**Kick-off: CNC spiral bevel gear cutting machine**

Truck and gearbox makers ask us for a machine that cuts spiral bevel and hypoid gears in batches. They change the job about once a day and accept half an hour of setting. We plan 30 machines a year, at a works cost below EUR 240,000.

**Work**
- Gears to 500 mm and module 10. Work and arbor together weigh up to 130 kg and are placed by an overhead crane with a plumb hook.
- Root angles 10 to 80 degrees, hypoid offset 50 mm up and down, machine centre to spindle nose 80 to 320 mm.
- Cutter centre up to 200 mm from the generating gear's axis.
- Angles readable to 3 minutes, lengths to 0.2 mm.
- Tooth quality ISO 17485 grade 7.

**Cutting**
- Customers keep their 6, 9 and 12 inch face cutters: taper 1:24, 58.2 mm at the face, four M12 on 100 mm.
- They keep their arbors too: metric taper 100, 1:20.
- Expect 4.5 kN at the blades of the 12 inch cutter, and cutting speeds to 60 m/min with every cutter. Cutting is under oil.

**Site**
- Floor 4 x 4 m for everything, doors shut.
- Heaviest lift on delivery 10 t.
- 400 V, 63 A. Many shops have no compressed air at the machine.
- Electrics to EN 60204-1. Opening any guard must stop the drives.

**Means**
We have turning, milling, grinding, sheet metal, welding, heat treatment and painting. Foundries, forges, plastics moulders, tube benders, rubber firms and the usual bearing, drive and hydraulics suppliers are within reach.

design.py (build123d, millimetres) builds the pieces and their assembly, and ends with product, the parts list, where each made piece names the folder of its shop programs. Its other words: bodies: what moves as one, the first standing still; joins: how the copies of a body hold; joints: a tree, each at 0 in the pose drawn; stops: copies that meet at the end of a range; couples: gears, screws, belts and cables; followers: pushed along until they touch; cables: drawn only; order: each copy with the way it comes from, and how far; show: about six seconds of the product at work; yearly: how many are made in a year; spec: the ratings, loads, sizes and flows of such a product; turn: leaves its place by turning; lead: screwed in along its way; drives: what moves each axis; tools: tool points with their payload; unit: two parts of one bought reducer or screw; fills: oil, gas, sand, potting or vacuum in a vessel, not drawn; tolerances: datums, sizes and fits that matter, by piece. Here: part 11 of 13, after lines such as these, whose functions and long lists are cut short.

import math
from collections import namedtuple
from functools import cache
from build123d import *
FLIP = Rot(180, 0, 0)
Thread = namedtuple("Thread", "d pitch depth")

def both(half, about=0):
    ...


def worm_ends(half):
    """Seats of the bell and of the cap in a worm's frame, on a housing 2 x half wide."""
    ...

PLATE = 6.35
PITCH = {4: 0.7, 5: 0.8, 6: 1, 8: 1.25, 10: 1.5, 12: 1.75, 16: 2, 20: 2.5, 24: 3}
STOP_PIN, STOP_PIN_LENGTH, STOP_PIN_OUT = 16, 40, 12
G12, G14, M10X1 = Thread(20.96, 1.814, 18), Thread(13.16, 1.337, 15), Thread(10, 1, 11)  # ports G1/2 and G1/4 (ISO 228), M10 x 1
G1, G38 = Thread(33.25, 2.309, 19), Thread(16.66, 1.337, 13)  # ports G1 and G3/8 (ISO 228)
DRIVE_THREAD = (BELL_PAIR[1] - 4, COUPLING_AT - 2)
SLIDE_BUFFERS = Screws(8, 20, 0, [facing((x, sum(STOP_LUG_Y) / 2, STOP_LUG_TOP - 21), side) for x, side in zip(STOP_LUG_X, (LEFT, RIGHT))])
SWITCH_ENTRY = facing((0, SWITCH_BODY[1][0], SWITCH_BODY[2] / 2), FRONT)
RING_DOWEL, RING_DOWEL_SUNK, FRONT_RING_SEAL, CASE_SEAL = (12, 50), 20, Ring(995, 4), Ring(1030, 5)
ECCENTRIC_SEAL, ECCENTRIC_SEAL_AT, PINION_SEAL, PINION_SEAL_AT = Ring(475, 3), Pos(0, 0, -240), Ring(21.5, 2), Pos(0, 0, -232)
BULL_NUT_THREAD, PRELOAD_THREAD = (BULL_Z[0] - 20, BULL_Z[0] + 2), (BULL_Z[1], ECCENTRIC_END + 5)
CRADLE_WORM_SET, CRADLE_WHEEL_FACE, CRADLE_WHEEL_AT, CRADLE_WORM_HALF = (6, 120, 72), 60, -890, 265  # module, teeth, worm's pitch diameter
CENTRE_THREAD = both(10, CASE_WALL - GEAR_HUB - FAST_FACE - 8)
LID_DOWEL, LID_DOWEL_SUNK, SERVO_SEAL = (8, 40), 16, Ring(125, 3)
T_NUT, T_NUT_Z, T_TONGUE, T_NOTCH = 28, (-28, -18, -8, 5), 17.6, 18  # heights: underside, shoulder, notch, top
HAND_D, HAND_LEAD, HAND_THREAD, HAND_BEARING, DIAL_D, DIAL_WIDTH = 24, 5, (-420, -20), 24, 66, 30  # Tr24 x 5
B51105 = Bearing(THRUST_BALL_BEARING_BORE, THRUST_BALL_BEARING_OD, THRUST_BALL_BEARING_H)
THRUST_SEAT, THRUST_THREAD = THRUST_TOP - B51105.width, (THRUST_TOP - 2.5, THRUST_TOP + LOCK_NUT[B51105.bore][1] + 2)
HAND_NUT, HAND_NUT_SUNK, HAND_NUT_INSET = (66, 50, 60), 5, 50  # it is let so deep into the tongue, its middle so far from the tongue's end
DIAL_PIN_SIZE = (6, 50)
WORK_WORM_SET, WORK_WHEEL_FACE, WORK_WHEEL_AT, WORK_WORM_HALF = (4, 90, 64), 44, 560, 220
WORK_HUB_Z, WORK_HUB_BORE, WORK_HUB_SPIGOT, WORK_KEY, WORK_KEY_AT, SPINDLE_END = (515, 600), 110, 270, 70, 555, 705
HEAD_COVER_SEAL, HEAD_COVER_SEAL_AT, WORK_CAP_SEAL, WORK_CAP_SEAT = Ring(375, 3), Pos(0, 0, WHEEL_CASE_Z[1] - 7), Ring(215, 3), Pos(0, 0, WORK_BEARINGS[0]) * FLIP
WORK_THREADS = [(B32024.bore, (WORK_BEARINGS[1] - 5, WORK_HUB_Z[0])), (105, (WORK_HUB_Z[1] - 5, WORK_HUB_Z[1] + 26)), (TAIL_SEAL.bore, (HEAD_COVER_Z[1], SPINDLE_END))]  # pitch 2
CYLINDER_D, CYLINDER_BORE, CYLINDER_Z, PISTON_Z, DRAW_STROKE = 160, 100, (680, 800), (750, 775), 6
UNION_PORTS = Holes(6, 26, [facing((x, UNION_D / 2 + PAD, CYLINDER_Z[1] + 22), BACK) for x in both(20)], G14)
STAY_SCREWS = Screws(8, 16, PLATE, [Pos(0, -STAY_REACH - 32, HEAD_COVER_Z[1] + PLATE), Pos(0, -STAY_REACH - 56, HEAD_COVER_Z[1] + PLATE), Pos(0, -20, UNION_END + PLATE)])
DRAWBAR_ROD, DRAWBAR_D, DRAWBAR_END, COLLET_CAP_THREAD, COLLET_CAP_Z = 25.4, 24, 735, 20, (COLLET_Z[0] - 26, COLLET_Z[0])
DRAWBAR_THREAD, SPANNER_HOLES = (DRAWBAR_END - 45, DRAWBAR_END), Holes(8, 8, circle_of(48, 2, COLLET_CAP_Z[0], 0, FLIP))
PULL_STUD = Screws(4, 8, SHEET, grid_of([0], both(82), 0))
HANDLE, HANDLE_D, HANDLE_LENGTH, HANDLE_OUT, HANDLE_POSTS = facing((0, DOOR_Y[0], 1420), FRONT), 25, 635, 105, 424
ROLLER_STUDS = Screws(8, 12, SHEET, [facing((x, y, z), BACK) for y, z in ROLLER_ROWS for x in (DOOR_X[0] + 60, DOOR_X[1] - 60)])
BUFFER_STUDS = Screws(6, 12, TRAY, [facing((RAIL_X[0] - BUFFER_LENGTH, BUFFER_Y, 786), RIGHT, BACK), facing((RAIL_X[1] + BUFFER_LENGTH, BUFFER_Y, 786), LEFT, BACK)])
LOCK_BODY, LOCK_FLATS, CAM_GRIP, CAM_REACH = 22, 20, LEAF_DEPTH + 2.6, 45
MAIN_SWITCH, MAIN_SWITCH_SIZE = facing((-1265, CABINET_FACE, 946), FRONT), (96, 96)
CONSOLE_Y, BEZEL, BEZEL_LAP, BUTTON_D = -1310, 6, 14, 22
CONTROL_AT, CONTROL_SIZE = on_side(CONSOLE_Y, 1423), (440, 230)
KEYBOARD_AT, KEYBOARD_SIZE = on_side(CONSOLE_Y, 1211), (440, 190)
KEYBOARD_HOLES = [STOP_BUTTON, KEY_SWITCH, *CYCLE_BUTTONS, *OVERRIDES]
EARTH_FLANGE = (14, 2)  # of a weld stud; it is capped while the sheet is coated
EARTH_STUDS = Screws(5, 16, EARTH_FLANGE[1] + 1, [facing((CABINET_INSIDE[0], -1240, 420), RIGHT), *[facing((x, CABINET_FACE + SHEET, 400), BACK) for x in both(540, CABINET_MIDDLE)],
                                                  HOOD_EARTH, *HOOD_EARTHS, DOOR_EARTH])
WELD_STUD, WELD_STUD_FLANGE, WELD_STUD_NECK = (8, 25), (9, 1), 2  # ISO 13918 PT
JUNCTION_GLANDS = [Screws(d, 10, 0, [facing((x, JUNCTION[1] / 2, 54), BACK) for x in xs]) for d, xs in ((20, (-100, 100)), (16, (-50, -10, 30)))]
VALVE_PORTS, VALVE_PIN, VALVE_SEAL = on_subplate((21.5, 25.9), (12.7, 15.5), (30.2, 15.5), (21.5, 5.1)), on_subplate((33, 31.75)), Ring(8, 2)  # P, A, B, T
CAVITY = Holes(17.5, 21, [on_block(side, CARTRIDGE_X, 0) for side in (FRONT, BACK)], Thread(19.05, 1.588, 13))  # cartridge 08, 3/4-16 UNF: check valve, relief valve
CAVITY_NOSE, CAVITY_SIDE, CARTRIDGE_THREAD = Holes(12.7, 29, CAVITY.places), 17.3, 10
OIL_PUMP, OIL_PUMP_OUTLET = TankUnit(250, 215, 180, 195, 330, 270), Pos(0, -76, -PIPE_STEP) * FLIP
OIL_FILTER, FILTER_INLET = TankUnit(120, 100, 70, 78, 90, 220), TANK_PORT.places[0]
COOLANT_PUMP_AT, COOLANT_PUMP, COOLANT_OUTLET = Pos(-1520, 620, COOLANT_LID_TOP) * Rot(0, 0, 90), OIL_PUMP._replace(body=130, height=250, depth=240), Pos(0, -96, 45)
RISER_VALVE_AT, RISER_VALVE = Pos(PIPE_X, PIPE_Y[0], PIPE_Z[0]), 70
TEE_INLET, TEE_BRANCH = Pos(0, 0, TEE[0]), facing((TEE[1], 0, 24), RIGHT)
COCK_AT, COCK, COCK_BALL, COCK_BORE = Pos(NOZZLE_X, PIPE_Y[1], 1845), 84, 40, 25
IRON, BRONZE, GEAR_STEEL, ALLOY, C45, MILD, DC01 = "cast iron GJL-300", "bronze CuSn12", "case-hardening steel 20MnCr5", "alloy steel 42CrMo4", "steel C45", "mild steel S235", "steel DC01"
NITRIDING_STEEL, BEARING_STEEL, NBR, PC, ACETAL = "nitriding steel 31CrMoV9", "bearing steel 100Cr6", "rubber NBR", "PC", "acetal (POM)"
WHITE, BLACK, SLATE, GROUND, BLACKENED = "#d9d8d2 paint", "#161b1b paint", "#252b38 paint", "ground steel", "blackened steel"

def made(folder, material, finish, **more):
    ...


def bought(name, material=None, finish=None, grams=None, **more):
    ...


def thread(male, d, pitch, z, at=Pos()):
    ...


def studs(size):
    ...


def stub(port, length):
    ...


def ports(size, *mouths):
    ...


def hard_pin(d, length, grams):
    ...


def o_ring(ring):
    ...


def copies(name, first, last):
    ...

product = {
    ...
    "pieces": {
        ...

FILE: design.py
        "Front O-ring": o_ring(FRONT_RING_SEAL),
        "Case O-ring": o_ring(CASE_SEAL),
        "Eccentric O-ring": o_ring(ECCENTRIC_SEAL),
        "Pinion O-ring": o_ring(PINION_SEAL),
        "Servo O-ring": o_ring(SERVO_SEAL),
        "Well gasket": made("well_gasket", NBR, "black rubber"),
        "End cover gasket": made("end_cover_gasket", NBR, "black rubber"),
        "Gear lid gasket": made("gear_lid_gasket", NBR, "black rubber"),
        "Gland M16": bought("brass gland M16 x 1.5 for 8, IP68", "brass", "nickel", 20, threads=[thread(True, 16, 1.5, (-10, 0))]),
        "Gland nut M16": bought("brass lock nut M16 x 1.5", "brass", "nickel", 5, threads=[thread(False, 16, 1.5, (0, 4))]),
        "Limit switch": bought("limit switch 31 wide, roller plunger, 1 NC 1 NO, 240 V 3 A", "pa66", "dark grey plastic", 95, threads=[thread(False, 20, 1.5, (-9, 0), SWITCH_ENTRY)]),
        "Switch plunger": bought("limit switch 31 wide, roller plunger, 1 NC 1 NO, 240 V 3 A", "steel", "steel", 13),
        "Switch gland": bought("brass gland M20 x 1.5 for 8, IP68", "brass", "nickel", 32, threads=[thread(True, 20, 1.5, (-8, 0))]),
        "Switch screw": bought("ISO4762 M4x40"),
        "Switch dog": made("switch_dog", C45, BLACKENED),
        "Slide buffer": bought("polyurethane stop buffer 40 x 25, 90 Shore A, with stud M8 x 20", "rubber PU", "black rubber", 60, threads=[thread(True, SLIDE_BUFFERS.d, PITCH[SLIDE_BUFFERS.d], (-SLIDE_BUFFERS.length, 0))]),
        "Ball screw": bought("ball screw and nut 50 x 10, ground, thread 390, 69 kN", BEARING_STEEL, "bright steel", 7200, threads=[thread(True, 40, 1.5, DRIVE_THREAD)]),
        "Ball nut": bought("ball screw and nut 50 x 10, ground, thread 390, 69 kN", BEARING_STEEL, "grey steel", 2100),
        "Cap screw M10x30": bought("ISO4762 M10x30"),
        "Cap screw M12x45": bought("ISO4762 M12x45"),
        "Axis servo case": bought("AC servo motor 180 flange, 4.4 kW, 1500 to 3000 rpm, 400 V, plain shaft", "aluminium and steel", "black paint", 15660),
        "Axis servo shaft": bought("AC servo motor 180 flange, 4.4 kW, 1500 to 3000 rpm, 400 V, plain shaft", C45, "steel", 2340),
        "Cap screw M12x35": bought("ISO4762 M12x35"),
        "Nut bracket": made("nut_bracket", IRON, "cast iron"),
        "Well lid": made("well_lid", MILD, BLACK),
        "Guard screw": bought("ISO7380 M6x16"),
        "Well cover": made("well_cover", DC01, BLACK),
        "Sheet screw M6": bought("ISO7380 M6x12"),
        "Bed end cover": made("bed_end_cover", MILD, BLACK),
        "Cleanout gasket": made("cleanout_gasket", NBR, "black rubber"),
        "Cleanout cover": made("cleanout_cover", MILD, BLACK),
        "Skirt": made("skirt", DC01, WHITE),
        "Front gusset": made("front_gusset", MILD, BLACK),
        "Rear gusset": made("rear_gusset", MILD, BLACK),
        "End gusset": made("end_gusset", MILD, BLACK),
        "Gusset screw": bought("ISO4762 M12x25"),
        "Work tray": made("work_tray", MILD, WHITE),
        "Rear work tray": made("rear_work_tray", MILD, WHITE),
        "Hatch gasket": made("hatch_gasket", NBR, "black rubber"),
        "Pump hatch": made("pump_hatch", MILD, WHITE),
        "Cradle tray": made("cradle_tray", MILD, WHITE),
        "Tray bolt": bought("ISO7380 M8x20"),
        "Nut M8": bought("ISO4032 M8"),
        "Bearing 318-800 cup": bought("taper roller bearing 318/800 P5, 800 x 980 x 82", BEARING_STEEL, GROUND, 36000),
        "Bearing 318-800 cone": bought("taper roller bearing 318/800 P5, 800 x 980 x 82", BEARING_STEEL, GROUND, 94000),
        "Bearing 318-750 cup": bought("taper roller bearing 318/750 P5, 750 x 920 x 78", BEARING_STEEL, GROUND, 30000),
        "Bearing 318-750 cone": bought("taper roller bearing 318/750 P5, 750 x 920 x 78", BEARING_STEEL, GROUND, 78000),
        "Bearing NJ205 outer ring": bought("cylindrical roller bearing NJ205, 25 x 52 x 15, 28.6 kN", BEARING_STEEL, GROUND, 60),
        "Bearing NJ205 inner ring": bought("cylindrical roller bearing NJ205, 25 x 52 x 15, 28.6 kN", BEARING_STEEL, GROUND, 80),
        "Bearing 30220 cup": bought("precision taper roller bearing 30220 P5, 100 x 180 x 37", BEARING_STEEL, GROUND, 1204),
        "Bearing 30220 cone": bought("precision taper roller bearing 30220 P5, 100 x 180 x 37", BEARING_STEEL, GROUND, 2446),
        "Bearing 30218 cup": bought("precision taper roller bearing 30218 P5, 90 x 160 x 32.5", BEARING_STEEL, GROUND, 825),
        "Bearing 30218 cone": bought("precision taper roller bearing 30218 P5, 90 x 160 x 32.5", BEARING_STEEL, GROUND, 1675),
        "Key 12 x 50": bought("parallel key DIN6885 A 12 x 8 x 50, steel C45", C45, "steel", 36),
        "Cradle housing": made("cradle_housing", IRON, WHITE),
        "Housing screw": bought("ISO4762 M24x90"),
        "Housing dowel": bought("ISO2338 16x80"),
        "Housing eye bolt": bought("eye bolt DIN580 M24, 1800 kg, steel C15E, zinc-plated", "forged steel C15E", "zinc steel", 870, threads=[thread(True, 24, 3, (-36, 0))]),
        "Front bearing ring": made("front_bearing_ring", IRON, WHITE),
        "Cradle cover": made("cradle_cover", DC01, WHITE),
        "Cradle seal": bought("rotary shaft seal 900 x 940 x 20, type A, nbr", NBR, "black rubber", 1100),
        "Cradle drum": made("cradle_drum", IRON, "#7f878a steel"),
        "Preload ring": made("preload_ring", IRON, "cast iron"),
        "Flange dowel": bought("ISO2338 12x50"),
        "Stop pin": hard_pin(STOP_PIN, STOP_PIN_LENGTH, 62),
        "Eccentric": made("eccentric", IRON, "#4a5258 steel"),
        "Cutter spindle cap": made("cutter_spindle_cap", C45, "steel"),
        "Cutter spindle seal": bought("rotary shaft seal 120 x 150 x 12, type A, nbr", NBR, "black rubber", 150),
        "Cutter spindle": made("cutter_spindle", GEAR_STEEL, GROUND, threads=[thread(True, 90, 2, PRELOAD_THREAD), thread(True, 60, 2, BULL_NUT_THREAD)]),
        "Lock nut M90": bought("precision lock nut M90 x 2, 120 x 20, radial screws", ALLOY, BLACKENED, 700, threads=[thread(False, 90, 2, (0, 20))]),
        "Key 20 x 50": bought("parallel key DIN6885 A 20 x 12 x 50, steel C45", C45, "steel", 86),
        "Bull gear": made("bull_gear", GEAR_STEEL, GROUND),
        "Lock nut M60": bought("precision lock nut M60 x 2, 90 x 16, radial screws", ALLOY, BLACKENED, 420, threads=[thread(False, 60, 2, (0, 16))]),
        "Throw shaft": made("throw_shaft", GEAR_STEEL, GROUND),
        "Middle gear": made("middle_gear", GEAR_STEEL, GROUND),
        "Eccentric pinion": made("eccentric_pinion", C45, BLACKENED),
        "Circlip 25": bought("external circlip DIN471 25 x 1.2", "spring steel", BLACKENED, 2, flexible=True),
        "Clamp shoe": made("clamp_shoe", C45, BLACKENED),
        "Eccentric vernier": made("eccentric_vernier", C45, GROUND),
        "Shoe screw": bought("ISO4762 M16x80"),
        "Wheel hub": made("wheel_hub", IRON, "cast iron"),
        "Centre shaft": made("centre_shaft", GEAR_STEEL, GROUND, threads=[thread(True, 40, 1.5, CENTRE_THREAD)]),
        "Centre sleeve": made("centre_sleeve", C45, "steel"),
        "Hub screw": bought("ISO4762 M16x60"),
        "Cradle worm wheel": made("cradle_worm_wheel", BRONZE, "bronze"),
        "Cradle wheel screw": bought("ISO4762 M12x65"),
        "Drive case": made("drive_case", IRON, WHITE),
        "Case screw": bought("ISO4762 M16x55"),
        "Lid dowel": bought("ISO2338 8x40"),
        "Eye bolt M16": bought("eye bolt DIN580 M16, 700 kg, steel C15E, zinc-plated", "forged steel C15E", "zinc steel", 280, threads=[thread(True, 16, 2, (-27, 0))]),
        "Fast gear": made("fast_gear", GEAR_STEEL, GROUND),
        "Lay shaft": made("lay_shaft", GEAR_STEEL, GROUND),
        "Gear lid": made("gear_lid", IRON, WHITE),
        "Cap screw M10x50": bought("ISO4762 M10x50"),
        "Cutter servo case": bought("AC servo motor 180 flange, 7.5 kW, 1500 to 3000 rpm, 400 V, with oil seal", "aluminium and steel", "black paint", 26100),
        "Cutter servo shaft": bought("AC servo motor 180 flange, 7.5 kW, 1500 to 3000 rpm, 400 V, with oil seal", C45, "steel", 3900),
        "Motor pinion": made("motor_pinion", GEAR_STEEL, GROUND),
        "Pinion set screw": bought("ISO4026 M8x10"),
        "Cradle worm": made("cradle_worm", NITRIDING_STEEL, GROUND, threads=[thread(True, 40, 1.5, DRIVE_THREAD, worm_ends(CRADLE_WORM_HALF)[0])]),
        "Drive key": made("drive_key", ALLOY, GROUND),
        "Cap screw M6x16": bought("ISO4762 M6x16"),
        "Cutter body": made("cutter_body", ALLOY, GROUND),
        "Blade parallel": made("blade_parallel", C45, GROUND),
        "Outer blade": made("outer_blade", "high-speed steel M2", GROUND),
        "Inner blade": made("inner_blade", "high-speed steel M2", GROUND),
        "Cap screw M10x40": bought("ISO4762 M10x40"),
        "Cutter screw": bought("ISO4762 M12x50"),
        "Sliding base": made("sliding_base", IRON, WHITE),
        "Wiper": bought("way wiper 120 x 25, polyurethane lip on steel", "steel and polyurethane", "black", 70),
        "Apron": made("apron", DC01, WHITE),
        "Way guard": made("way_guard", DC01, WHITE),
        "Nut bracket screw": bought("ISO4762 M12x70"),
        "Gib": made("gib", IRON, GROUND),
        "Gib screw": bought("ISO4026 M10x60"),
        "Gib nut": bought("ISO4032 M10"),
        "Front keeper": made("front_keeper", C45, GROUND),
        "Rear keeper": made("rear_keeper", C45, GROUND),
        "Keeper screw": bought("ISO4762 M16x70"),
        "T-nut": made("t_nut", C45, BLACKENED, threads=[thread(False, 16, 2, T_NUT_Z[::2])]),
        "Setting screw": made("setting_screw", C45, "steel", threads=[thread(True, HAND_D, HAND_LEAD, HAND_THREAD), thread(True, B51105.bore, 1.5, THRUST_THREAD)]),
        "Setting nut": made("setting_nut", BRONZE, "bronze", threads=[thread(False, HAND_D, HAND_LEAD, both(HAND_NUT[2] / 2))]),
        "Screw bracket": made("screw_bracket", IRON, WHITE),
        "Bearing 51105 housing washer": bought("thrust ball bearing 51105, 25 x 42 x 11", BEARING_STEEL, GROUND, 22.2),
        "Bearing 51105 balls": bought("thrust ball bearing 51105, 25 x 42 x 11", BEARING_STEEL, GROUND, 15),
        "Bearing 51105 shaft washer": bought("thrust ball bearing 51105, 25 x 42 x 11", BEARING_STEEL, GROUND, 22.8),
        "Lock nut M25": bought("precision lock nut M25 x 1.5, 45 x 12, radial screws", ALLOY, BLACKENED, 95, threads=[thread(False, 25, 1.5, (0, 12))]),
        "Dial": made("dial", C45, "chrome"),
        "Dial pin": hard_pin(*DIAL_PIN_SIZE, 11),
        "Pivot": made("pivot", C45, GROUND),
        "Curved rack": made("curved_rack", C45, "steel"),
        "Swivel": made("swivel", IRON, WHITE),
        "Root vernier": made("root_vernier", C45, GROUND),
        "Button screw M5x20": bought("ISO7380 M5x20"),
        "Swivel pinion": made("swivel_pinion", C45, BLACKENED),
        "Clamp screw": bought("ISO4762 M16x70"),
        "Column": made("column", IRON, WHITE),
        "Setting nut screw": bought("ISO4762 M10x65"),
        "Bearing 32028 cup": bought("precision taper roller bearing 32028 P5, 140 x 210 x 45", BEARING_STEEL, GROUND, 1800),
        "Bearing 32028 cone": bought("precision taper roller bearing 32028 P5, 140 x 210 x 45", BEARING_STEEL, GROUND, 3450),
        "Bearing 32024 cup": bought("precision taper roller bearing 32024 P5, 120 x 180 x 38", BEARING_STEEL, GROUND, 1150),
        "Bearing 32024 cone": bought("precision taper roller bearing 32024 P5, 120 x 180 x 38", BEARING_STEEL, GROUND, 2150),
        "Workhead": made("workhead", IRON, WHITE),
        "Work spindle cap": made("work_spindle_cap", C45, "steel"),
        "Work nose seal": bought("rotary shaft seal 160 x 190 x 15, type A, nbr", NBR, "black rubber", 240),
        "Work spindle": made("work_spindle", GEAR_STEEL, GROUND, threads=[thread(True, d, 2, z) for d, z in WORK_THREADS]),
        "Lock nut M120": bought("precision lock nut M120 x 2, 155 x 24, radial screws", ALLOY, BLACKENED, 1350, threads=[thread(False, 120, 2, (0, 24))]),
        "Key 28 x 70": bought("parallel key DIN6885 A 28 x 16 x 70, steel C45", C45, "steel", 225),
        "Work wheel hub": made("work_wheel_hub", IRON, "cast iron"),
        "Work worm wheel": made("work_worm_wheel", BRONZE, "bronze"),
        "Lock nut M105": bought("precision lock nut M105 x 2, 140 x 22, radial screws", ALLOY, BLACKENED, 1080, threads=[thread(False, 105, 2, (0, 22))]),
        "Workhead cover": made("workhead_cover", IRON, WHITE),
        "Cover O-ring": o_ring(HEAD_COVER_SEAL),
        "Work cap O-ring": o_ring(WORK_CAP_SEAL),
        "Workhead cover screw": bought("ISO4762 M8x35"),
        "Work tail seal": bought("rotary shaft seal 100 x 120 x 12, type A, nbr", NBR, "black rubber", 91),
        "Work worm": made("work_worm", NITRIDING_STEEL, GROUND, threads=[thread(True, 40, 1.5, DRIVE_THREAD, worm_ends(WORK_WORM_HALF)[0])]),
        "Clamp cylinder": bought("rotating hydraulic cylinder, bore 100, stroke 9, 50 bar, M100 x 2, with check valves and union", C45, BLACKENED, 11000, threads=[thread(False, 100, 2, (CYLINDER_Z[0], SPINDLE_END))]),
        "Clamp piston": bought("rotating hydraulic cylinder, bore 100, stroke 9, 50 bar, M100 x 2, with check valves and union", C45, GROUND, 1850, threads=[thread(False, DRAWBAR_D, 2, (SPINDLE_END - 5, DRAWBAR_END + 6))]),
        "Rotary union": bought("rotating hydraulic cylinder, bore 100, stroke 9, 50 bar, M100 x 2, with check valves and union", "aluminium", "aluminium", 700, threads=[thread(False, 8, 1.25, (-PLATE, -18.5), STAY_SCREWS.places[2]), *ports(G14, *UNION_PORTS.places)]),
        "Union stay": made("union_stay", MILD, "zinc steel"),
        "Stay screw": bought("ISO4762 M8x16"),
        "Arbor": made("arbor", GEAR_STEEL, GROUND),
        "Arbor screw": bought("ISO4762 M12x30"),
        "Backplate": made("backplate", GEAR_STEEL, GROUND),
        "Collet": made("collet", ALLOY, GROUND),
        "Drawbar": made("drawbar", ALLOY, BLACKENED, threads=[thread(True, DRAWBAR_D, 2, DRAWBAR_THREAD), thread(True, COLLET_CAP_THREAD, 1.5, COLLET_CAP_Z)]),
        "Collet cap": made("collet_cap", ALLOY, BLACKENED, threads=[thread(False, COLLET_CAP_THREAD, 1.5, COLLET_CAP_Z)]),
        "Splash guard": made("splash_guard", MILD, WHITE),
        "Nut M6": bought("ISO4032 M6"),
        "Work hood front": made("work_hood_front", DC01, WHITE),
        "Clinch nut": bought("CLINCH M6"),
        "Panel frame": made("panel_frame", MILD, WHITE),
        "Jamb": made("jamb", DC01, WHITE),
        "Door rail": made("door_rail", MILD, WHITE),
        "Buffer angle": made("buffer_angle", MILD, WHITE),
        "Interlock pad": made("interlock_pad", MILD, WHITE),
        "Work hood back": made("work_hood_back", DC01, WHITE),
        "Roof stiffener": made("roof_stiffener", DC01, WHITE),
        "Stiffener": made("stiffener", DC01, WHITE),
        "End wall": made("end_wall", DC01, WHITE),
        "Leaf stop": made("leaf_stop", DC01, WHITE),
        "Hinge lug": made("hinge_lug", MILD, WHITE),
        "Partition": made("partition", DC01, WHITE),
        "Partition seal": bought("edge seal for sheet of 2 with a sponge bulb, NBR, 3.4 m", "foam", "black rubber", 230),
        "Cradle hood front": made("cradle_hood_front", DC01, WHITE),
        "Narrow panel frame": made("narrow_panel_frame", MILD, WHITE),
        "Cradle hood back": made("cradle_hood_back", DC01, WHITE),
        "Left wall": made("left_wall", DC01, WHITE),
        "Seam rib": made("seam_rib", DC01, WHITE),
        "Vent plate": made("vent_plate", DC01, WHITE),
        "Blanking screw": bought("set screw M16 x 20, flat point, ISO 4026", "steel", "zinc steel", 24, threads=[thread(True, 16, PITCH[16], (-20, 0))]),
        "Gland M25": bought("brass gland M25 x 1.5 for 16, IP68", "brass", "nickel", 42, threads=[thread(True, 25, 1.5, (-10, 0))]),
        "Gland nut M25": bought("brass lock nut M25 x 1.5", "brass", "nickel", 10, threads=[thread(False, 25, 1.5, (0, 4))]),
        "Gland M50": bought("conduit fitting M50 x 1.5 for 42, IP68", "brass", "nickel", 170, threads=[thread(True, 50, 1.5, (-10, 0))]),
        "Gland nut M50": bought("brass lock nut M50 x 1.5", "brass", "nickel", 42, threads=[thread(False, 50, 1.5, (0, 4))]),

        "Lubricator": bought("way lubricator with timer and level switch, 4 l, 0.15 l/min, 20 bar, 24 V 40 W", "aluminium and pa6", "light grey plastic", 3600),
        "Loading door": made("loading_door", DC01, SLATE),
        "Door rib": made("door_rib", DC01, SLATE),
        "Clinch stud": bought("STUD M5x20", finish=SLATE),
        "Window pane": made("window_pane", PC, "clear"),
        "Window frame": made("window_frame", MILD, SLATE),
        "Nut M5": bought("ISO4032 M5"),
        "Door handle": bought("tube handle 25 x 635 on two posts 424 apart, M8", "stainless steel 304", "brushed stainless", 950, threads=[thread(False, 8, 1.25, (0, 18), Pos(0, y)) for y in both(HANDLE_POSTS / 2)]),
        "Interlock tongue": bought("tongue for a guard lock, angled foot", "stainless steel 304", "stainless", 25),
        "Sheet screw M5": bought("ISO7380 M5x12"),
        "Door shoe": made("door_shoe", ACETAL, "black plastic"),
        "Roller stud": bought("grooved door roller 40 x 14 on a ball bearing, stud M8, 40 kg", "steel", "zinc steel", 22, threads=[thread(True, 8, 1.25, (-ROLLER_STUDS.length, 0))]),
        "Door roller": bought("grooved door roller 40 x 14 on a ball bearing, stud M8, 40 kg", "steel and pa6", "black plastic", 35),
        "Door track": made("door_track", MILD, "zinc steel"),
        "Door keeper": made("door_keeper", MILD, SLATE),
        "Door buffer": bought("rubber stop 20 x 15 with a stud M6 x 12", "steel and rubber NR", "black rubber", 12, threads=[thread(True, 6, 1, (-BUFFER_STUDS.length, 0))]),
        "Door interlock": bought("guard lock with solenoid, 1300 N, 2 NC, 24 V", "pa66", "red plastic", 450),
        "Cap screw M5x50": bought("ISO4762 M5x50"),
        "Machine lamp": bought("LED work lamp, tube 70 x 500, 24 V 24 W, IP67", "aluminium and glass", "white plastic", 1200),
        "Door sensor": bought("coded magnetic safety switch 88 x 36, 2 NC, 24 V", "pa66", "red plastic", 60),
        "Hinge bush": made("hinge_bush", MILD, WHITE),
        "Hinge collar": made("hinge_collar", BRONZE, "bronze"),
        "Hinge pin": bought("ISO2338 8x32"),
        "Front end door": made("front_end_door", DC01, WHITE),
        "End door strip": made("end_door_strip", DC01, WHITE),
        "Bolt bridge": made("bolt_bridge", MILD, WHITE),
        "Hinge seal": bought("self-adhesive NBR sponge tape 9 x 6, 1.15 m", "foam", "black rubber", 10),
        "Rear end door": made("rear_end_door", DC01, WHITE),
        "Leaf seal": bought("self-adhesive NBR sponge tape 12 x 6, 1.4 m", "foam", "black rubber", 16),
        "Panel seal": bought("self-adhesive NBR sponge tape 14 x 1.6, 3.6 m", "foam", "black rubber", 15),
        "Narrow panel seal": bought("self-adhesive NBR sponge tape 14 x 1.6, 2.9 m", "foam", "black rubber", 12),
        "Magnet bridge": made("magnet_bridge", MILD, WHITE),
        "Door magnet": bought("coded magnet 88 x 36 for a safety switch", "pa66", "red plastic", 50),
        "End lock housing": bought("quarter-turn lock with wing knob, M22", "zinc alloy", "black paint", 45, threads=[thread(True, LOCK_BODY, 1.5, (-18, 0))]),
        "Lock nut M22": bought("thin nut M22 x 1.5", "steel", "zinc steel", 8, threads=[thread(False, LOCK_BODY, 1.5, (0, 4))]),
        "End lock grip": bought("quarter-turn lock with wing knob, M22", "zinc alloy", "black paint", 70, threads=[thread(False, 5, 0.8, (-CAM_GRIP - 2.5, 12 - CAM_GRIP))]),
        "Lock cam": bought("ramped cam 45 for a square of 8", "steel", "zinc steel", 22),
        "Gland M20": bought("brass gland M20 x 1.5 for 14, IP68", "brass", "nickel", 28, threads=[thread(True, 20, 1.5, (-10, 0))]),
        "Gland nut M20": bought("brass lock nut M20 x 1.5", "brass", "nickel", 7, threads=[thread(False, 20, 1.5, (0, 4))]),
        "Service panel": made("service_panel", DC01, WHITE),
        "Recessed pull": bought("recessed pull 60 x 176 with two studs M4", "abs", "#e2e1dc plastic", 48, threads=[thread(True, 4, 0.7, (-PULL_STUD.length, 0), at) for at in PULL_STUD.places]),
        "Nut M4": bought("ISO4032 M4"),
        "Narrow panel": made("narrow_panel", DC01, WHITE),
        "Cable saddle": made("cable_saddle", DC01, WHITE),
        "Conduit bracket": made("conduit_bracket", MILD, WHITE),
        "Hose end 6": bought("reusable hose end with swivel nut and adaptor G1/4, for braided hose 6 x 14, 200 bar", "steel", "zinc steel", 70, threads=[stub(G14, 12)]),
        "Gland M75": bought("conduit gland M75 x 1.5 for 67, IP68", "brass", "nickel", 520, threads=[thread(True, 75, 1.5, (-10, 0))]),
        "Gland nut M75": bought("brass lock nut M75 x 1.5", "brass", "nickel", 92, threads=[thread(False, 75, 1.5, (0, 4))]),
        "Cabinet shell": made("cabinet_shell", DC01, WHITE),
        "Cabinet floor": made("cabinet_floor", DC01, WHITE),
        "Plate rail": made("plate_rail", MILD, WHITE),
        "Cabinet roof": made("cabinet_roof", DC01, WHITE),
        "Lifting angle": made("lifting_angle", MILD, WHITE),
        "Eye pad": made("eye_pad", MILD, WHITE),
        "Hinge angle": made("hinge_angle", MILD, WHITE),
        "Hinge strap": made("hinge_strap", MILD, WHITE),
        "Seal post": made("seal_post", DC01, WHITE),
        "Seal rail": made("seal_rail", DC01, WHITE),
        "Cabinet fan": bought("axial fan 180 x 65, 24 V 30 W, 400 m3/h", "aluminium and pbt", "black plastic", 1100),
        "Fan hood": made("fan_hood", DC01, WHITE),
        "Fan hood end": made("fan_hood_end", DC01, WHITE),
        "Braking resistor": bought("braking resistor in an aluminium case, 30 ohm, 1500 W, with thermal switch", "aluminium", "#b39c86 paint", 4800, inside="#45414d paint"),
        "Tower foot": bought("signal tower 40, red, amber and green, LED 24 V 3 W, with sounder, on a folding foot with friction hinge", "pa66", "black plastic", 150),
        "Signal tower": bought("signal tower 40, red, amber and green, LED 24 V 3 W, with sounder, on a folding foot with friction hinge", "polycarbonate", "#e6d6d6 plastic", 420),
        "Mounting plate": made("mounting_plate", "galvanised steel DX51D", "zinc steel"),
        "Cutter drive": bought("amplifier for a servo of 7.5 kW, 400 V, 26 A, safe torque off", "aluminium and pc", "dark grey plastic", 9500),
        "Axis drive": bought("amplifier for a servo of 5 kW, 400 V, 17 A, safe torque off", "aluminium and pc", "dark grey plastic", 6500),
        "DIN rail": bought("top-hat rail 35 x 7.5 x 900", "steel", "zinc steel", 315),
        "Wire duct": bought("slotted wire duct 60 x 80 x 900", "pvc", "grey plastic", 400),
        "Duct cover": bought("snap-on duct cover 60 x 900", "pvc", "grey plastic", 180),
        "Line filter": bought("three-phase interference filter, 400 V, 63 A", "aluminium and copper", "aluminium", 3200),
        "Fuse module": bought("electronic fuse with sixteen channels, 24 V, 1 to 6 A each, for a 35 rail", "pa66 and copper", "light grey plastic", 240),
        "Mains terminals": bought("three terminals and an earth terminal, 35 mm2, 125 A, with cover", "pa66 and copper", "light grey plastic", 300),
        "Earth bar": bought("earth terminal bar with 14 clamps, 16 mm2, bonded to its 35 rail", "pa66 and brass", "green plastic", 320),
        "Rail end stop": bought("snap-on end stop for a 35 rail", "pa66", "grey plastic", 12),
        "Breaker": bought("three-pole breaker C32, 400 V, for a 35 rail", "pa66 and copper", "light grey plastic", 340),
        "Motor starter": bought("motor protection switch with a plug-in trip for its load, 0.3 to 12 A, 400 V, for a 35 rail", "pa66 and copper", "light grey plastic", 330),
        "Line contactor": bought("line contactor 65 A, 400 V, coil 24 V, mirror contacts", "pa66 and copper", "light grey plastic", 950),
        "Contactor": bought("motor contactor 9 A, 400 V, coil 24 V", "pa66 and copper", "light grey plastic", 290),
        "Power supply": bought("power supply 400 V to 24 V, 20 A, 480 W, for a 35 rail", "pa66 and copper", "light grey plastic", 1500),
        "Safety relay": bought("two-channel safety relay, 24 V 3 W", "pa66 and copper", "light grey plastic", 200),
        "IO module": bought("bus module, 16 inputs and 16 outputs, 24 V 5 W", "pa66 and copper", "light grey plastic", 300),
        "Terminal row": bought("row of 20 terminals 4 mm2, 32 A, with earth terminals", "pa66 and copper", "light grey plastic", 220),
        "Air inlet": bought("snap-in inlet grille 250 with filter mat, IP54", "abs", "light grey plastic", 450),
        "Control": bought("CNC for three axes and a spindle, 10.4 inch screen and keys, 24 V 60 W", "aluminium and glass", "#3f4a56 plastic", 4500, threads=studs(CONTROL_SIZE)),
        "Key mat": bought("machine control panel with 55 keys, 24 V 5 W", "pc", "white plastic", 150),
        "Machine panel": bought("machine control panel with 55 keys, 24 V 5 W", "aluminium and pc", "#333c48 plastic", 1500, threads=studs(KEYBOARD_SIZE) + [thread(False, BUTTON_D, 1.5, (-45, 0), at) for at in KEYBOARD_HOLES]),
        "Stop button body": bought("mushroom stop button, M22, head 40, latching, 2 NC, 24 V", "pa66", "yellow plastic", 40, threads=[thread(True, BUTTON_D, 1.5, (-18, 0))]),
        "Stop button head": bought("mushroom stop button, M22, head 40, latching, 2 NC, 24 V", "pa66", "red plastic", 20),
        "Key switch": bought("key switch M22, two positions, 24 V", "zinc alloy", "chrome", 60, threads=[thread(True, BUTTON_D, 1.5, (-18, 0))]),
        "Override switch": bought("coded override switch M22 with knob, 24 V", "pa66", "black plastic", 45, threads=[thread(True, BUTTON_D, 1.5, (-18, 0))]),
        "Start button": bought("green flush button M22, 24 V", "pa66", "green plastic", 30, threads=[thread(True, BUTTON_D, 1.5, (-18, 0))]),
        "Hold button": bought("red flush button M22, 24 V", "pa66", "red plastic", 30, threads=[thread(True, BUTTON_D, 1.5, (-18, 0))]),
        "Button strip": made("button_strip", DC01, SLATE),
        "Clamp button": bought("white flush button M22, 24 V", "pa66", "white plastic", 30, threads=[thread(True, BUTTON_D, 1.5, (-18, 0))]),
        "Pendant socket": bought("19-pole socket M22 with angled plug, 24 V", "pa66", "black plastic", 70, threads=[thread(True, BUTTON_D, 1.5, (-18, 0))]),
        "Strip screw": bought("ISO7380 M4x10"),
        "Pendant plate": made("pendant_plate", DC01, WHITE),
        "Pendant": bought("pendant with handwheel of 100 pulses, stop button and magnetic back, 24 V", "abs", "#55585c plastic", 420),
        "Pendant wheel": bought("pendant with handwheel of 100 pulses, stop button and magnetic back, 24 V", "aluminium", "aluminium", 110),
        "Pendant stop": bought("pendant with handwheel of 100 pulses, stop button and magnetic back, 24 V", "pa66", "red plastic", 15),
        "Pendant magnet": bought("MAGNET 20x3"),
        "Right cabinet door": made("right_cabinet_door", DC01, WHITE),
        "Cabinet door strip": made("cabinet_door_strip", DC01, WHITE),
        "Left cabinet door": made("left_cabinet_door", DC01, WHITE),
        "Cabinet lock housing": bought("quarter-turn lock with lever, M22", "zinc alloy", "chrome", 45, threads=[thread(True, LOCK_BODY, 1.5, (-18, 0))]),
        "Cabinet lock grip": bought("quarter-turn lock with lever, M22", "zinc alloy", "chrome", 70, threads=[thread(False, 5, 0.8, (-CAM_GRIP - 2.5, 12 - CAM_GRIP))]),
        "Main switch handle": bought("lockable main switch for door mounting, three poles, 63 A, 400 V", "pa66", "black plastic", 70),
        "Main switch": bought("lockable main switch for door mounting, three poles, 63 A, 400 V", "pa66 and copper", "black plastic", 420, threads=studs(MAIN_SWITCH_SIZE)),
        "Rating plate": made("rating_plate", "aluminium 5052-H32", "#6a7080 paint"),
        "Door tape": bought("self-adhesive EPDM sponge tape 16 x 5, 2.9 m", "foam", "black rubber", 35),
        "Meeting seal": bought("self-adhesive hollow D seal 9 x 5, EPDM, 1.7 m", "rubber EPDM", "black rubber", 45),
        "Bolt pad": made("bolt_pad", MILD, WHITE),
        "Leaf bolt case": bought("slide bolt 8 on a plate 50 x 80, throw 18, with a detent at each end", "steel", "zinc steel", 140),
        "Leaf bolt": bought("slide bolt 8 on a plate 50 x 80, throw 18, with a detent at each end", "steel", "zinc steel", 45),
        "Earth stud": bought("flanged earthing stud M5 x 16 for stud welding", "steel", "copper", 5, threads=[thread(True, 5, PITCH[5], (EARTH_FLANGE[1], EARTH_STUDS.length))]),
        "Earth lug": bought("crimp ring terminal M5 for 6 to 16 mm2", "copper", "tin", 4),
        "Conveyor gasket": made("conveyor_gasket", NBR, "black rubber"),
        "Conveyor tube": bought("screw conveyor 160 x 1600 with worm gear motor, 0.37 kW, 400 V, 15 rpm", "steel", BLACK, 26000),
        "Chip screw": bought("screw conveyor 160 x 1600 with worm gear motor, 0.37 kW, 400 V, 15 rpm", "steel", "steel", 13000),
        "Coolant tank": made("coolant_tank", MILD, BLACK),
        "Coolant tank end": made("coolant_tank_end", MILD, BLACK),
        "Tank baffle": made("tank_baffle", MILD, BLACK),
        "Tank boss": made("tank_boss", MILD, BLACK),
        "Nut M12": bought("ISO4032 M12"),
        "Pump gasket": made("pump_gasket", NBR, "black rubber"),
        "Coolant tank lid": made("coolant_tank_lid", MILD, BLACK),
        "Pump cover": made("pump_cover", MILD, BLACK),
        "Coolant pump": bought("immersion pump for cutting oil, 100 l/min, 0.37 kW, 400 V", "cast iron and aluminium", BLACK, 11000, threads=ports(G1, COOLANT_OUTLET)),
        "Weld stud": bought("weld stud M8 x 25, ISO 13918 PT, steel 4.8, copper plated", MILD, "copper plated steel", 8.14, threads=[thread(True, 8, PITCH[8], (WELD_STUD_NECK, WELD_STUD[1]))]),
        "Chip basket": made("chip_basket", DC01, BLACK),
        "Basket end": made("basket_end", DC01, BLACK),
        "Tank weir": made("tank_weir", MILD, BLACK),
        "Magnet rod": bought("magnetic filter rod 25 x 200 with collar and knob", "stainless steel 304", "stainless", 900),
        "Chip hood": made("chip_hood", DC01, BLACK),
        "Chip hood front": made("chip_hood_front", DC01, BLACK),
        "Chip hood back": made("chip_hood_back", DC01, BLACK),
        "Chip hatch": made("chip_hatch", DC01, BLACK),
        "Hose end 32": bought("reusable hose end with swivel nut and adaptor G1, for oil hose 32 x 42, 10 bar", "steel", "zinc steel", 330, threads=[stub(G1, 16)]),
        "Riser valve": bought("in-line check valve G1, 0.1 bar to open", "brass", "brass", 300, threads=ports(G1, Pos(), Pos(0, 0, -RISER_VALVE) * FLIP)),
        "Tube fitting 28": bought("straight compression fitting G1 for tube 28.6", "brass", "brass", 260, threads=[stub(G1, 16)]),
        "Cutting oil pipe": made("cutting_oil_pipe", MILD, "zinc steel"),
        "Pipe clamp half": bought("half of a block clamp for tube 28.6, 70 x 30 x 26", "aluminium", "aluminium", 110),
        "Oil cock body": bought("full-bore ball cock G1 with lever, PTFE seats, 25 bar", "brass", "nickel", 480, threads=ports(G1, Pos(0, 0, COCK / 2), Pos(0, 0, -COCK / 2) * FLIP)),
        "Oil cock lever": bought("full-bore ball cock G1 with lever, PTFE seats, 25 bar", "brass and steel", "red paint", 220),
        "Oil nozzle": bought("ball-link coolant hose G1, bore 19, four links and a round nozzle", ACETAL, "blue plastic", 80, threads=[stub(G1, 16)]),
        "Flush tee": bought("street tee G1 with a branch G1/2, 16 bar", "brass", "brass", 480, threads=[stub(G1, 16), *ports(G1, TEE_INLET), *ports(G12, TEE_BRANCH)]),
        "Pipe lug": made("pipe_lug", MILD, WHITE),
        "Flush pipe": made("flush_pipe", MILD, WHITE),
        "Hose end 16": bought("reusable hose end with swivel nut and adaptor G1/2, for oil hose 16 x 24, 10 bar", "steel", "zinc steel", 150, threads=[stub(G12, 14)]),
        "Oil tank": made("oil_tank", MILD, BLACK),
        "Oil tank end": made("oil_tank_end", MILD, BLACK),
        "Oil tank gasket": made("oil_tank_gasket", NBR, "black rubber"),
        "Filter gasket": made("filter_gasket", NBR, "black rubber"),
        "Junction pad": made("junction_pad", MILD, BLACK),
        "Oil tank lid": made("oil_tank_lid", MILD, BLACK),
        "Hydraulic pump": bought("pressure-compensated vane pump with motor and suction strainer, 20 l/min, 35 bar, 2.2 kW, 400 V", "cast iron and aluminium", BLACK, 32000, threads=ports(G38, OIL_PUMP_OUTLET)),
        "Return filter": bought("tank-top filter with bypass and outlet tube, 10 micron, 40 l/min", "aluminium", BLACK, 900, threads=ports(G38, FILTER_INLET)),
        "Valve block": made("valve_block", C45, BLACKENED),
        "Clamp valve": bought("4/2 spool valve with detent, size 6, two solenoids 24 V 30 W", "cast iron", "dark grey paint", 1950),
        "Valve O-ring": o_ring(VALVE_SEAL),
        "Check cartridge": bought("screw-in check valve, size 08, 30 l/min, 0.3 bar to open", "steel", "zinc steel", 60, threads=[stub(CAVITY.mouth, CARTRIDGE_THREAD)]),
        "Relief cartridge": bought("screw-in relief valve, size 08, 23 l/min, set to 45 bar", "steel", "zinc steel", 150, threads=[stub(CAVITY.mouth, CARTRIDGE_THREAD)]),
        "Clamp pressure switch": bought("pressure switch G1/4, closes at 28 bar, 24 V 2 A", "steel", BLACKENED, 110, threads=[stub(G14, 12)]),
        "Gallery plug": bought("socket plug DIN908 M10 x 1 with seal", "steel", BLACKENED, 7, threads=[stub(M10X1, 8)]),
        "Tube fitting 12": bought("straight cutting ring fitting G3/8 for tube 12.7, 250 bar", "steel", "zinc steel", 70, threads=[stub(G38, 12)]),
        "Hydraulic pipe": made("hydraulic_pipe", MILD, "zinc steel"),
        "Pressure gauge": bought("glycerine gauge 63, 0 to 60 bar, G1/4 at the back", "steel and brass", "dark grey paint", 210, threads=[stub(G14, 12)]),
        "Junction box": bought("terminal box 272 x 186 x 70 with 12 terminals, IP65", "steel", "#b4b8b4 paint", 2200,
                               threads=[hole for glands in JUNCTION_GLANDS for hole in ports(Thread(glands.d, 1.5, glands.length + 1), *glands.places)]),
    },
    "bodies": {
        "frame": ["Bed-1"],
        "ball screw": ["Bearing 760208 inner ring-1", "Ball screw-1", "Bearing 760208 inner ring-2", "Lock nut M40-1", "Coupling-1", *copies("Cap screw M10x30", 1, 2), "Axis servo shaft-1"],
        "slide": ["Ball nut-1", "Nut bracket-1", *copies("Cap screw M10x40", 1, 8), "Sliding base-1", *copies("Wiper", 1, 4), *copies("Cap screw M6x16", 3, 10), "Apron-1", *copies("Sheet screw M6", 24, 26),
            *copies("Nut bracket screw", 1, 4), "Gib-1", *copies("Gib screw", 1, 4), "Front keeper-1", "Rear keeper-1", *copies("Keeper screw", 1, 10), "Pivot-1", "Stop pin-2", "Curved rack-1",
            *copies("Cap screw M10x30", 11, 16), *copies("Gib nut", 1, 4), "Switch dog-1", *copies("Block screw", 5, 6), "Way guard-1", *copies("Guard screw", 13, 17), "Metering block-1",
            *copies("Port O-ring", 1, 4), *copies("Block screw", 7, 8), "Tube fitting 6-8"],
        "front limit": ["Switch plunger-1"],
        "back limit": ["Switch plunger-2"],
        "cradle": ["Bearing 318-800 cone-1", "Cradle drum-1", "Bearing 318-750 cone-1", "Preload ring-1", *copies("Flange dowel", 3, 4), "Stop pin-1", *copies("Clamp shoe", 1, 4), *copies("Shoe screw", 1, 4), "Wheel hub-1",
            "Bearing 6208 outer ring-1", "Bearing 6208 outer ring-2", *copies("Hub screw", 1, 12), "Cradle worm wheel-1", *copies("Cradle wheel screw", 1, 12),
                   "Eccentric vernier-1", *copies("Block screw", 3, 4)],
        "eccentric": ["Eccentric-1", "Bearing 30220 cup-1", "Bearing 30218 cup-1", "Cutter spindle cap-1", *copies("Cap screw M10x30", 3, 8), "Cutter spindle seal-1", "Bearing NJ205 outer ring-1",
            "Eccentric O-ring-1", *copies("Grease nipple", 1, 2)],
        "cutter": ["Bearing 30220 cone-1", "Cutter spindle-1", "Bearing 30218 cone-1", "Lock nut M90-1", "Key 20 x 50-1", "Bull gear-1", "Lock nut M60-1", "Cutter body-1", *copies("Outer blade", 1, 8),
            *copies("Inner blade", 1, 8), *copies("Blade parallel", 1, 16), *copies("Cap screw M10x40", 9, 24), *copies("Cutter screw", 1, 4), *copies("Drive key", 1, 2), *copies("Cap screw M6x16", 1, 2)],
        "throw shaft": ["Bearing NJ205 inner ring-1", "Throw shaft-1", "Key 12 x 50-1", "Middle gear-1", "Bearing 6208 inner ring-1"],
        "eccentric pinion": ["Eccentric pinion-1", "Circlip 25-1", "Pinion O-ring-1"],
        "centre shaft": ["Bearing 6208 inner ring-2", "Centre shaft-1", "Lance seal-1", "Spray nozzle-1", "Centre sleeve-1", "Bearing 6208 inner ring-3", "Key 12 x 50-2", "Fast gear-1", "Lock nut M40-2"],
        "lay shaft": ["Bearing 6208 inner ring-4", "Lay shaft-1", "Key 12 x 50-3", "Fast gear-2", "Bearing 6208 inner ring-5"],
        "cutter rotor": ["Cutter servo shaft-1", "Motor pinion-1", "Pinion set screw-1"],
        "cradle worm": ["Cradle worm-1", "Bearing 760208 inner ring-3", "Bearing 760208 inner ring-4", "Lock nut M40-3", "Coupling-2", *copies("Cap screw M10x30", 9, 10), "Bearing NU208 inner ring-1", "Axis servo shaft-2"],
        "swivel": ["Swivel-1", "Root vernier-1", *copies("Button screw M5x20", 1, 2), *copies("T-nut", 1, 2), *copies("Clamp screw", 1, 2), "Stop pin-3", "Screw bracket-1", "Bearing 51105 housing washer-1", *copies("Cap screw M12x45", 21, 22), "Grease nipple-3"],
        "swivel pinion": ["Swivel pinion-1", "Circlip 25-2"],
        "column": [*copies("T-nut", 3, 6), "Column-1", "Setting nut-1", *copies("Setting nut screw", 1, 2), *copies("Clamp screw", 3, 6), "Stop pin-4", "Screw bracket-2", "Bearing 51105 housing washer-2",
            *copies("Cap screw M12x45", 27, 28), "Grease nipple-4"],
        "column screw": ["Setting screw-1", "Bearing 51105 shaft washer-1", "Lock nut M25-1", "Dial-1", "Dial pin-1"],
        "column thrust cage": ["Bearing 51105 balls-1"],
        "workhead": [*copies("T-nut", 7, 10), "Workhead-1", "Setting nut-2", *copies("Setting nut screw", 3, 4), "Bearing 32028 cup-1", "Bearing 32024 cup-1", "Work spindle cap-1",
            *copies("Cap screw M10x30", 17, 22), "Work nose seal-1", "Workhead cover-1", *copies("Workhead cover screw", 1, 8), "Work tail seal-1", "Mesh spacer-2", "Motor bell-3", "Bearing 760208 outer ring-6",
            "Bearing 760208 outer ring-5", "Drive end seal-3", *copies("Cap screw M12x45", 23, 26), "Worm cap-2", "Bearing NU208 outer ring-2", *copies("Cap screw M12x35", 17, 20), "Axis servo case-3",
            *copies("Cap screw M12x35", 21, 24), "Rotary union-1", "Union stay-1", *copies("Stay screw", 1, 3), *copies("Clamp screw", 7, 10), *copies("Spigot O-ring", 4, 5),
            "Grease nipple-5", "Drain plug-6", "Filler breather-2", "Sight glass-3", "Work cap O-ring-1", "Cover O-ring-1", "Conduit bracket-2", *copies("Stay screw", 6, 7), "Gland M50-2",
            "Gland nut M50-2", *copies("Hose end 6", 1, 2), *copies("Blanking screw", 5, 6)],
        "work": ["Bearing 32028 cone-1", "Work spindle-1", "Bearing 32024 cone-1", "Lock nut M120-1", "Key 28 x 70-1", "Work wheel hub-1", "Work worm wheel-1", *copies("Cap screw M10x50", 9, 16),
            "Lock nut M105-1", "Clamp cylinder-1", "Arbor-1", *copies("Arbor screw", 1, 4), "Backplate-1", *copies("Cap screw M10x40", 25, 28), "Flange dowel-7", "Collet-1"],
        "work worm": ["Work worm-1", "Bearing 760208 inner ring-5", "Bearing 760208 inner ring-6", "Lock nut M40-4", "Coupling-3", *copies("Cap screw M10x30", 23, 24), "Bearing NU208 inner ring-2", "Axis servo shaft-3"],
        "drawbar": ["Clamp piston-1", "Drawbar-1", "Collet cap-1"],
        "workhead screw": ["Setting screw-2", "Bearing 51105 shaft washer-2", "Lock nut M25-2", "Dial-2", "Dial pin-2"],
        "workhead thrust cage": ["Bearing 51105 balls-2"],
        "door": ["Loading door-1", "Door rib-1", "Door rib-2", *copies("Clinch stud", 1, 10), "Window pane-1", "Window frame-1", *copies("Nut M5", 1, 10), "Door handle-1", *copies("Stay screw", 4, 5),
            "Interlock tongue-1", *copies("Sheet screw M5", 1, 2), *copies("Nut M5", 11, 12), *copies("Door shoe", 1, 4), *copies("Sheet screw M5", 3, 10), "Roller stud-1", "Roller stud-2",
            "Roller stud-3", "Roller stud-4", *copies("Nut M8", 11, 14), *copies("Door keeper", 1, 2), *copies("Sheet screw M5", 11, 14), *copies("Nut M5", 13, 16), "Earth stud-9", "Earth lug-9", "Nut M5-43"],
        "door roller 1": ["Door roller-1"],
        "door roller 2": ["Door roller-2"],
        "door roller 3": ["Door roller-3"],
        "door roller 4": ["Door roller-4"],
        "front end door": ["Front end door-1", *copies("Hinge bush", 1, 2), "End door strip-1", *copies("Hinge collar", 1, 2), *copies("Hinge pin", 1, 2), *copies("Bolt bridge", 1, 2),
                           "Magnet bridge-2", "Door magnet-2", *copies("Button screw M5x20", 9, 10),
            *copies("Leaf bolt case", 3, 4), *copies("Sheet screw M5", 19, 22), "Earth stud-7", "Earth lug-7", "Nut M5-41"],
        "lower end bolt": ["Leaf bolt-3"],
        "upper end bolt": ["Leaf bolt-4"],
        "rear end door": ["Rear end door-1", *copies("Hinge bush", 3, 4), "Magnet bridge-1", "Door magnet-1", *copies("Button screw M5x20", 7, 8), "End lock housing-1", "Lock nut M22-1",
            *copies("Hinge collar", 3, 4), *copies("Hinge pin", 3, 4), "Earth stud-8", "Earth lug-8", "Nut M5-42"],
        "end lock": ["End lock grip-1", "Lock cam-1", "Sheet screw M5-23"],
        "signal tower": ["Signal tower-1"],
        "stop button": ["Stop button head-1"],
        "pendant wheel": ["Pendant wheel-1"],
        "right cabinet door": ["Right cabinet door-1", *copies("Hinge bush", 5, 6), "Cabinet door strip-1", *copies("Hinge collar", 5, 6), *copies("Hinge pin", 5, 6), "Door tape-1", "Meeting seal-1",
            *copies("Bolt pad", 1, 2), *copies("Leaf bolt case", 1, 2), *copies("Sheet screw M5", 71, 74), "Earth stud-3", "Earth lug-3", "Nut M5-37"],
        "lower bolt": ["Leaf bolt-1"],
        "upper bolt": ["Leaf bolt-2"],
        "left cabinet door": ["Left cabinet door-1", *copies("Hinge bush", 7, 8), "Cabinet lock housing-1", "Lock nut M22-5", "Main switch-1", *copies("Nut M4", 25, 28), "Rating plate-1", *copies("Hinge collar", 7, 8),
            *copies("Hinge pin", 7, 8), "Door tape-2", "Earth stud-2", "Earth lug-2", "Nut M5-36"],
        "cabinet lock": ["Cabinet lock grip-1", "Lock cam-2", "Sheet screw M5-70"],
        "main switch": ["Main switch handle-1"],
        "chip screw": ["Chip screw-1"],
        "oil cock": ["Oil cock lever-1"],
    },
    "joins": [
        ["Bearing 760208 outer ring-2", "Motor bell-1", "press"], ["Bearing 760208 outer ring-1", "Motor bell-1", "press"], ["Drive end seal-1", "Motor bell-1", "press"],
        ["Bearing 760208 inner ring-1", "Ball screw-1", "press"], ["Bearing 760208 inner ring-2", "Ball screw-1", "press"], ["Coupling-1", "Ball screw-1", "clamp"], ["Axis servo shaft-1", "Coupling-1", "clamp"],
        *[[copy, "Bed-1", "press"] for copy in copies("Housing dowel", 1, 2)], ["Bearing 318-800 cup-1", "Cradle housing-1", "press"],
        *[[copy, "Cradle housing-1", "press"] for copy in copies("Flange dowel", 1, 2) + copies("Flange dowel", 5, 6)], *[[copy, "Drive case-1", "press"] for copy in copies("Lid dowel", 1, 2)],
        ["Cradle seal-1", "Front bearing ring-1", "press"], ["Bearing 318-800 cone-1", "Cradle drum-1", "press"],
        ["Bearing 318-750 cup-1", "Cradle housing-1", "press"], ["Bearing 318-750 cone-1", "Cradle drum-1", "press"], *[[copy, "Cradle drum-1", "press"] for copy in copies("Flange dowel", 3, 4)],
        ["Stop pin-1", "Cradle drum-1", "press"], ["Bearing 30220 cup-1", "Eccentric-1", "press"], ["Bearing 30218 cup-1", "Eccentric-1", "press"],
        ["Cutter spindle seal-1", "Cutter spindle cap-1", "press"], ["Cutter spindle-1", "Bearing 30220 cone-1", "press"], ["Bearing 30218 cone-1", "Cutter spindle-1", "press"],
        ["Throw shaft-1", "Bearing NJ205 inner ring-1", "press"], ["Circlip 25-1", "Eccentric pinion-1", "snap"],
        ["Bearing 6208 inner ring-1", "Throw shaft-1", "press"],
        ["Centre shaft-1", "Bearing 6208 inner ring-2", "press"], ["Bearing 6208 inner ring-3", "Centre shaft-1", "press"], ["Lance seal-1", "Centre shaft-1", "press"],
        ["Lay shaft-1", "Bearing 6208 inner ring-4", "press"],
        ["Bearing 6208 inner ring-5", "Lay shaft-1", "press"], ["Bearing 760208 outer ring-4", "Motor bell-2", "press"], ["Bearing 760208 outer ring-3", "Motor bell-2", "press"],
        ["Drive end seal-2", "Motor bell-2", "press"], ["Bearing 760208 inner ring-3", "Cradle worm-1", "press"], ["Bearing 760208 inner ring-4", "Cradle worm-1", "press"],
        ["Coupling-2", "Cradle worm-1", "clamp"], ["Bearing NU208 outer ring-1", "Worm cap-1", "press"], ["Bearing NU208 inner ring-1", "Cradle worm-1", "press"],
        ["Axis servo shaft-2", "Coupling-2", "clamp"], ["Pivot-1", "Sliding base-1", "press"], ["Stop pin-2", "Sliding base-1", "press"], ["Circlip 25-2", "Swivel pinion-1", "snap"],
        ["Stop pin-3", "Swivel-1", "press"], ["Dial pin-1", "Setting screw-1", "press"], ["Stop pin-4", "Column-1", "press"], ["Bearing 32028 cup-1", "Workhead-1", "press"],
        ["Bearing 32024 cup-1", "Workhead-1", "press"], ["Work nose seal-1", "Work spindle cap-1", "press"], ["Work spindle-1", "Bearing 32028 cone-1", "press"],
        ["Bearing 32024 cone-1", "Work spindle-1", "press"], ["Work tail seal-1", "Workhead cover-1", "press"], ["Bearing 760208 outer ring-6", "Motor bell-3", "press"],
        ["Bearing 760208 outer ring-5", "Motor bell-3", "press"], ["Drive end seal-3", "Motor bell-3", "press"], ["Bearing 760208 inner ring-5", "Work worm-1", "press"],
        ["Bearing 760208 inner ring-6", "Work worm-1", "press"], ["Coupling-3", "Work worm-1", "clamp"], ["Bearing NU208 outer ring-2", "Worm cap-2", "press"],
        ["Bearing NU208 inner ring-2", "Work worm-1", "press"], ["Axis servo shaft-3", "Coupling-3", "clamp"], ["Dial pin-2", "Setting screw-2", "press"], ["Flange dowel-7", "Backplate-1", "press"],
        ["Rear work tray-1", "Work tray-1", "weld"], *[[copy, "Work tray-1", "press"] for copy in copies("Clinch nut", 1, 4)], *[[copy, "Work hood front-1", "press"] for copy in copies("Clinch nut", 5, 9)], ["Panel frame-1", "Work hood front-1", "weld"],
        *[[copy, "Work hood front-1", "weld"] for copy in copies("Jamb", 1, 2)], ["Door rail-1", "Work hood front-1", "weld"],
        *[[copy, "Work hood front-1", "weld"] for copy in copies("Buffer angle", 1, 2)], ["Interlock pad-1", "Work hood front-1", "weld"], ["Work hood back-1", "Work hood front-1", "weld"],
        *[[copy, "Work hood back-1", "press"] for copy in copies("Clinch nut", 10, 14)], *[[copy, "Work hood back-1", "weld"] for copy in copies("Stiffener", 1, 2) + copies("Roof stiffener", 1, 2)],
        ["End wall-1", "Work hood front-1", "weld"], ["End wall-1", "Work hood back-1", "weld"], *[[copy, "End wall-1", "press"] for copy in copies("Clinch nut", 15, 17)],
        *[[copy, "End wall-1", "weld"] for copy in copies("Stiffener", 3, 4)], *[[copy, "End wall-1", "weld"] for copy in copies("Leaf stop", 1, 2)],
        *[[copy, "Stiffener-3", "weld"] for copy in copies("Hinge lug", 1, 2)], *[[copy, "Stiffener-4", "weld"] for copy in copies("Hinge lug", 3, 4)], ["Partition-1", "Work hood front-1", "weld"],
        ["Partition-1", "Work hood back-1", "weld"], *[[copy, "Cradle hood front-1", "press"] for copy in copies("Clinch nut", 18, 20)], ["Narrow panel frame-1", "Cradle hood front-1", "weld"],
        ["Cradle hood back-1", "Cradle hood front-1", "weld"], *[[copy, "Cradle hood back-1", "press"] for copy in copies("Clinch nut", 21, 23)], ["Panel frame-2", "Cradle hood back-1", "weld"],
        ["Stiffener-5", "Cradle hood back-1", "weld"], ["Left wall-1", "Cradle hood front-1", "weld"], ["Left wall-1", "Cradle hood back-1", "weld"],
        *[[copy, "Left wall-1", "press"] for copy in copies("Clinch nut", 24, 26)], ["Panel frame-3", "Left wall-1", "weld"], ["Seam rib-1", "Cradle hood front-1", "weld"],
        ["Seam rib-1", "Cradle hood back-1", "weld"], ["Door rib-1", "Loading door-1", "weld"], ["Door rib-2", "Loading door-1", "weld"],
        *[[copy, "Loading door-1", "press"] for copy in copies("Clinch stud", 1, 10)], *[[copy, "Front end door-1", "weld"] for copy in copies("Hinge bush", 1, 2)],
        ["End door strip-1", "Front end door-1", "weld"], *[[copy, "Rear end door-1", "weld"] for copy in copies("Hinge bush", 3, 4)],
        ["Magnet bridge-1", "Rear end door-1", "weld"], ["Magnet bridge-2", "Front end door-1", "weld"], *[[*pair, "press"] for pair in zip(copies("Hinge pin", 1, 2), copies("Hinge bush", 1, 2))],
        *[[*pair, "press"] for pair in zip(copies("Hinge pin", 3, 4), copies("Hinge bush", 3, 4))], ["Cabinet floor-1", "Cabinet shell-1", "weld"],
        *[[copy, "Cabinet shell-1", "weld"] for copy in copies("Plate rail", 1, 2)], ["Cabinet roof-1", "Cabinet shell-1", "weld"],
        *[[copy, sheet, "weld"] for copy in copies("Lifting angle", 1, 2) for sheet in ("Cabinet roof-1", "Cabinet shell-1")], *[[copy, "Cabinet floor-1", "weld"] for copy in copies("Hinge angle", 1, 2)],
        *[[copy, "Cabinet roof-1", "weld"] for copy in copies("Hinge strap", 1, 2)], *[[copy, "Fan hood-1", "weld"] for copy in copies("Fan hood end", 1, 2)],
        *[[copy, "DIN rail-1", "snap"] for copy in ("Mains terminals-1", *copies("Line contactor", 1, 2), *copies("Breaker", 1, 4), *copies("Motor starter", 1, 5), *copies("Contactor", 1, 4))],
        *[[copy, "DIN rail-2", "snap"] for copy in ("Power supply-1", "Fuse module-1", *copies("Safety relay", 1, 3), *copies("IO module", 1, 3))],
        *[[copy, "DIN rail-3", "snap"] for copy in ("Mains terminals-2", "Earth bar-1", *copies("Terminal row", 1, 4))],
        *[[copy, f"DIN rail-{k // 2 + 1}", "snap"] for k, copy in enumerate(copies("Rail end stop", 1, 6))],
        *[[*pair, "snap"] for pair in zip(copies("Duct cover", 1, 5), copies("Wire duct", 1, 5))],
        *[[copy, "Cabinet shell-1", "weld"] for copy in copies("Seal post", 1, 2) + copies("Cable saddle", 11, 12)], ["Seal rail-1", "Cabinet roof-1", "weld"], ["Seal rail-2", "Cabinet floor-1", "weld"],
        *[[copy, "Right cabinet door-1", "weld"] for copy in copies("Bolt pad", 1, 2)], ["Door tape-1", "Right cabinet door-1", "glue"], ["Door tape-2", "Left cabinet door-1", "glue"],
        *[[*pair, "weld"] for pair in zip(copies("Earth stud", 1, 9), ("Cabinet shell-1", "Left cabinet door-1", "Right cabinet door-1", "Left wall-1", "End wall-1", "End wall-1",
                                                                      "Front end door-1", "Rear end door-1", "Loading door-1"))],
        ["Meeting seal-1", "Right cabinet door-1", "glue"], ["Air inlet-1", "Cabinet shell-1", "snap"], *[[copy, "Pendant-1", "glue"] for copy in copies("Pendant magnet", 1, 3)],
        ["Pendant plate-1", "Cabinet shell-1", "weld"], *[[copy, "Pendant plate-1", "magnet"] for copy in copies("Pendant magnet", 1, 3)], *[[copy, "Right cabinet door-1", "weld"] for copy in copies("Hinge bush", 5, 6)],
        ["Cabinet door strip-1", "Right cabinet door-1", "weld"], *[[copy, "Left cabinet door-1", "weld"] for copy in copies("Hinge bush", 7, 8)], ["Rating plate-1", "Left cabinet door-1", "glue"],
        *[[*pair, "press"] for pair in zip(copies("Hinge pin", 5, 6), copies("Hinge bush", 5, 6))], *[[*pair, "press"] for pair in zip(copies("Hinge pin", 7, 8), copies("Hinge bush", 7, 8))],
        *[[copy, "Coolant tank-1", "weld"] for copy in copies("Coolant tank end", 1, 2)], ["Chip basket-1", "Coolant tank lid-1", "rests"],
        ["Chip hood-1", "Coolant tank lid-1", "weld"], *[[end, other, "weld"] for end in ("Chip hood front-1", "Chip hood back-1") for other in ("Chip hood-1", "Coolant tank lid-1")],
        *[[*pair, "press"] for pair in zip(copies("Clinch stud", 11, 14), ["Chip hood-1"] * 2 + ["Chip hatch-1"] * 2)], ["Chip hatch-1", "Chip hood-1", "rests"],
        *[[copy, "Pump cover-1", "rests"] for copy in copies("Magnet rod", 1, 6)], *[[copy, "Pump cover-1", "weld"] for copy in copies("Weld stud", 1, 4)],
        *[[copy, "Chip basket-1", "weld"] for copy in copies("Basket end", 1, 2)], *[[copy, "Oil tank-1", "weld"] for copy in copies("Oil tank end", 1, 2)],
        *[[copy, "Oil tank-1", "weld"] for copy in copies("Junction pad", 1, 2)],
        ["Tank weir-1", "Coolant tank-1", "weld"], ["Tank baffle-1", "Oil tank-1", "weld"], *[[*pair, "weld"] for pair in zip(copies("Tank boss", 1, 3), ("Coolant tank-1", "Oil tank-1", "Oil tank lid-1"))],
        *[[copy, other, "weld"] for copy in copies("Pipe lug", 1, 2) for other in ("End wall-1", "Flush pipe-1")],
        # a compression fitting's nut squeezes its ring onto the tube, and can be undone
        *[[copy, "Cutting oil pipe-1", "crimp"] for copy in copies("Tube fitting 28", 1, 2)], *[[copy, "Cutting oil pipe-1", "clamp"] for copy in copies("Pipe clamp half", 1, 6)],
